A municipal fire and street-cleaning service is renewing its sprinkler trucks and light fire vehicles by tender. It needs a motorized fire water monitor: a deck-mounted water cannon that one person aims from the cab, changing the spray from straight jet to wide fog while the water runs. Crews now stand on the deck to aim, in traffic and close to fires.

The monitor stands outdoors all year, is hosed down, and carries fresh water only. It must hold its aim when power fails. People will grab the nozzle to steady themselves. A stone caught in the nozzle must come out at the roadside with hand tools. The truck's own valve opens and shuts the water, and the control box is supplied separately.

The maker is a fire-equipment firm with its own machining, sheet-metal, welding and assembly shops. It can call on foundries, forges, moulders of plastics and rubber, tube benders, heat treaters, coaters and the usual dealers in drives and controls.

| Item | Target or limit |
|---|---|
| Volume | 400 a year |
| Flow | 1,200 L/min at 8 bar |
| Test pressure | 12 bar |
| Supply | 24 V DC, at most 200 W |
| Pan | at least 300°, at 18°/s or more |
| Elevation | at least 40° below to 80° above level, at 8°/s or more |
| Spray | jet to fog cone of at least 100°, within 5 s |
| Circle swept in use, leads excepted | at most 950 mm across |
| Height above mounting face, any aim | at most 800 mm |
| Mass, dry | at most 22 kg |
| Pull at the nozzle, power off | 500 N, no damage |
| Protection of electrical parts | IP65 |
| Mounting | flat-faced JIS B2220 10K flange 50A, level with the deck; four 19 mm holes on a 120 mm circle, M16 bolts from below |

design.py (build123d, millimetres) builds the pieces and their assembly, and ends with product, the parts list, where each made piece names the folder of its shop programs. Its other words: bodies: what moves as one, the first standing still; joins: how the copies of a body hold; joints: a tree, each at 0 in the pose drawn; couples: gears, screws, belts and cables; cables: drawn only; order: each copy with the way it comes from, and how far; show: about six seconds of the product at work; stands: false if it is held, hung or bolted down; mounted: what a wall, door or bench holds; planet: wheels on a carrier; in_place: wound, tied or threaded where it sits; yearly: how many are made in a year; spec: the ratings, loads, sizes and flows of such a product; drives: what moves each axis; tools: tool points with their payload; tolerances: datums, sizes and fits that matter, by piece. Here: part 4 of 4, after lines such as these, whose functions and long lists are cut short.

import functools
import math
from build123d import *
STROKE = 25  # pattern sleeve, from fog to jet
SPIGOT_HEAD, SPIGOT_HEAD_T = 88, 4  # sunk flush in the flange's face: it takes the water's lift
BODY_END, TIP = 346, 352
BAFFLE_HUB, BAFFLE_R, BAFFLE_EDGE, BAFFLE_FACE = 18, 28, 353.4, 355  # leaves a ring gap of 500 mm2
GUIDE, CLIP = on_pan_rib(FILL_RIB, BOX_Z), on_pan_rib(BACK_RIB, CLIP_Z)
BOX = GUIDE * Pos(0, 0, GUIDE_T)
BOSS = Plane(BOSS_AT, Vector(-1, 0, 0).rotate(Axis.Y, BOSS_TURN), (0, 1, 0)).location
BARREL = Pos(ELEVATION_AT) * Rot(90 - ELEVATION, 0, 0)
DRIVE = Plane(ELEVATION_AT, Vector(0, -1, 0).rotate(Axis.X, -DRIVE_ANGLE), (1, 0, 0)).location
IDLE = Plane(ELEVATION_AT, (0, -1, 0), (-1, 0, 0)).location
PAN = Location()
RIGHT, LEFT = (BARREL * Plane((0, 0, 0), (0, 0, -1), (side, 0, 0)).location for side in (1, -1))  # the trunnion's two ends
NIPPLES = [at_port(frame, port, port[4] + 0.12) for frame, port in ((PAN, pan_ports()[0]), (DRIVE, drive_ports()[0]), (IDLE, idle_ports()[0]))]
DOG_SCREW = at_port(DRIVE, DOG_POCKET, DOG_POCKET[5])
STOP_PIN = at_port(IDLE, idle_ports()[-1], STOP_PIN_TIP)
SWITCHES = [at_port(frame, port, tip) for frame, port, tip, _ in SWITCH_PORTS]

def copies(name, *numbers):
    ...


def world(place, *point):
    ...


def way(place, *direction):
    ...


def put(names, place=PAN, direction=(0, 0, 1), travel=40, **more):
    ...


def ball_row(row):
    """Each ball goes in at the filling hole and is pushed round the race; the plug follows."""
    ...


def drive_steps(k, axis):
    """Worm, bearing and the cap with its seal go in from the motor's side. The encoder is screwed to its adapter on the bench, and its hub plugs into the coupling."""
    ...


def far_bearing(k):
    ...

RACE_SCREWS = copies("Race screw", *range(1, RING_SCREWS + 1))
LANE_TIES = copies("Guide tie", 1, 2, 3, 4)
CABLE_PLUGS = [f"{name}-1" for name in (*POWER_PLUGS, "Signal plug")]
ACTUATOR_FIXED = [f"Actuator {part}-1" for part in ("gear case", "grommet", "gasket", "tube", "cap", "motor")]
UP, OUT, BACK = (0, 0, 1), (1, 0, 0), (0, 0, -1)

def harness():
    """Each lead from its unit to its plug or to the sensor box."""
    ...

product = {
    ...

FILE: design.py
    # Supply: the vehicle's 24 V DC, 8.3 A at most, through a 15 A fuse into the control box, which has a cabinet of its own and is left out.
    # Drive rail, 24 V, 8 A: behind a contactor that the box's latching stop button opens. Sensor rail, 24 V, 0.3 A: ahead of that contactor, on a 1 A fuse.
    # Pan motor: H-bridge 1, limited to 3.4 A; 2 x 1.5 mm2 to Power plug-1. Elevation motor: H-bridge 2, limited to 3.1 A, for lowering to less, still to be found by test, and reversed when the nozzle meets resistance; 2 x 1.5 mm2 to Elevation plug-1.
    # Actuator: H-bridge 3, limited to 1.5 A, with its own end switches; 2 x 0.75 mm2 to Actuator plug-1. The worms and the actuator's screw hold without brakes.
    # Both encoders and all four switches end in Sensor box-1, which turns with them; its lead, 12 x 0.34 mm2, brings the sensor rail and takes their signals to Signal plug-1.
    # Pan encoder (A, B) and Limit switch-1 and -2: counter 1 and inputs 1 and 2. Elevation encoder (A, B) and Limit switch-3 and -4: counter 2 and inputs 3 and 4.
    # The switches are inductive: they sense the lug, or the end of the recess, across 0.5 mm and touch nothing. The counters are zeroed on them.
    # The ties on Conduit guide-1 take the pull of panning, Barrel clip-1 and Conduit clip-1 that of elevating; the control box's sockets hold the far ends.
    "cables": harness(),
    "order": [
        {"group": "spigot", "steps": [{"put": ["Inlet spigot-1"]}, put("Inlet ring-1", PAN, BACK, 10)]}, {"put": ["@spigot"]},
        put("Flange key-1", PAN, OUT, 10), put("Base flange-1", travel=105), put("Pan key-1", PAN, OUT, 10), put("Stop ring-1", travel=85), put("Pan wheel-1", travel=60),
        {"group": "yoke", "steps": [{"put": ["Pan housing-1"]}, put("Yoke-1", travel=20), far_bearing(0), put("Pan pressure ring-1", PAN, BACK, 85), put("Pan grease ring-1", PAN, BACK, 75),
                                    put("Pan race-1", PAN, BACK, 70), put(RACE_SCREWS, PAN, BACK, 85), put("Pan dirt ring-1", PAN, BACK, 15)]},
        put("@yoke", travel=90), *ball_row(0), *ball_row(1),
        put(["Stop screw-1", "Grease nipple-1", *copies("Limit switch", 1, 2)], PAN, (0, 1, 0)), put(copies("Switch nut", 1, 2), PAN, (0, 1, 0), 20),
        *drive_steps(0, "Pan"),
        {"group": "drive housing", "steps": [{"put": ["Drive housing-1"]}, far_bearing(1), put(["Journal pressure ring-1", "Journal grease ring-1"], DRIVE, travel=25), put("Flange ring-1", DRIVE, travel=10)]},
        {"group": "idle housing", "steps": [{"put": ["Idle housing-1"]}, put("Idle race-1", IDLE, BACK), put("Stop pin-1", STOP_PIN, travel=25),
                                            put(["Journal pressure ring-2", "Journal grease ring-2"], IDLE, travel=25), put("Flange ring-2", IDLE, travel=10)]},
        {"group": "tee", "steps": [
            {"put": ["Trunnion-1"]}, put("Tee drive ring-1", RIGHT, travel=75), put("Tee idle ring-1", LEFT, travel=75),
            put("Journal dirt ring-1", RIGHT, travel=55), put("Drive race-1", RIGHT, travel=55), put("Elevation key-1", RIGHT, OUT, 10), put("Elevation wheel-1", RIGHT),
            put("@drive housing", DRIVE, travel=60), put("Dog screw-1", DOG_SCREW, travel=20), put("Race nut-1", LEFT, travel=175), put("Tee-1", LEFT, travel=170), put("Lock pin-1", BARREL, BACK, 15),
            put("Journal dirt ring-2", LEFT, travel=55), put("@idle housing", IDLE, travel=60), *ball_row(3),
            put("Grease nipple-2", NIPPLES[1], travel=15), put("Grease nipple-3", NIPPLES[2], travel=15),
            *[put(f"{name}-{k + 1}", SWITCHES[k], travel=25) for k in (2, 3) for name in ("Limit switch", "Switch nut")]]},
        put("@tee", travel=250),  # without its balls the drive housing slides 2 mm toward the tee, so the face rings pass the arms untouched
        put([*copies("Flange dowel", 3, 4), "Flange washer-2"], IDLE, travel=110), put(copies("Flange screw", 4, 5, 6), IDLE, travel=110),
        put([*copies("Flange dowel", 1, 2), "Flange washer-1"], DRIVE, travel=110), put(copies("Flange screw", 1, 2, 3), DRIVE, travel=110),  # all six to 15 N m
        *ball_row(2),  # only now, with its face ring squeezed, does the drive race stand over the trunnion's
        *drive_steps(1, "Elevation"),
        put("Nozzle gasket-1", BARREL), put("Outlet adapter-1", BARREL), put("Nozzle gasket-2", BARREL),
        {"group": "stem", "steps": [{"put": ["Stem-1"]}, put("Baffle-1", BARREL)]},
        {"group": "insert", "steps": [{"put": ["Seat ring-1"]}, put("Seat seal-1", BARREL, BACK, 25), put("Vane support-1", BARREL, BACK), put("@stem", BARREL, travel=70), put("Stem nut-1", BARREL, BACK, 20)]},
        {"group": "nozzle", "steps": [{"put": ["Nozzle body-1"]}, put("Sleeve ring-1", BARREL, travel=125), put("Sleeve ring-2", BARREL, travel=75)]},
        put("@nozzle", BARREL), put("Pattern sleeve-1", BARREL, travel=160), put("Bumper-1", BARREL, travel=80), put("@insert", BARREL, travel=75),
        put([*ACTUATOR_FIXED, "Actuator rod-1"], BARREL, (0, 1, 0)), put(copies("Actuator washer", 1, 3), BARREL, (-1, 0, 0), 10), put(copies("Actuator bolt", 1, 2), BARREL, (-1, 0, 0), 50),
        put(copies("Actuator washer", 2, 4), BARREL, OUT, 12), put(copies("Actuator nut", 1, 2), BARREL, OUT, 12),
        put("Conduit guide-1", GUIDE, travel=15), put("Sensor box-1", BOX, travel=15), put(copies("Box screw", 1, 2), BOX),
        put("Conduit clip-1", CLIP, travel=15), put("Harness screw-1", CLIP, travel=20), put("Barrel clip-1", BARREL * BOSS, travel=15), put("Harness screw-2", BARREL * BOSS, travel=20),
        *[{"put": [f"{name} conduit-1"], "in_place": "threaded"} for name in ("Motor", "Encoder", "Actuator")], {"put": ["Neck tie-1", "Conduit tie-1", "Motor tie-1", *LANE_TIES], "in_place": "tied"},
        put(CABLE_PLUGS, travel=25),
    ],
    "show": [
        {"move": {"pattern": STROKE, "elevation": -15}, "seconds": 1}, {"move": {"pan": 90, "elevation": 35}, "seconds": 1.5},
        {"move": {"pan": -90, "elevation": -45}, "seconds": 2.5}, {"move": {"pan": 0, "elevation": 0, "pattern": 0}, "seconds": 1.5},
    ],
    "stands": False, "mounted": ["Base flange-1"],
    "spec": {
        "grams": 19300,
        "volts": 24, "watts": 200,
        "mates": [["Base flange-1", "PCD 120"]],
        "flows": [{"of": "water", "bar": 8, "in": [0, 0, SPIGOT_HEAD_T], "out": world(BARREL, 0, BAFFLE_R + 0.5, TIP), "bore": 2.5}],
        "loads": [{"on": "Nozzle body-1", "newtons": 800, "way": way(BARREL, *BACK), "at": world(BARREL, 0, 0, BODY_END)}, {"in": "Yoke-1", "bar": 12}],
    },
}
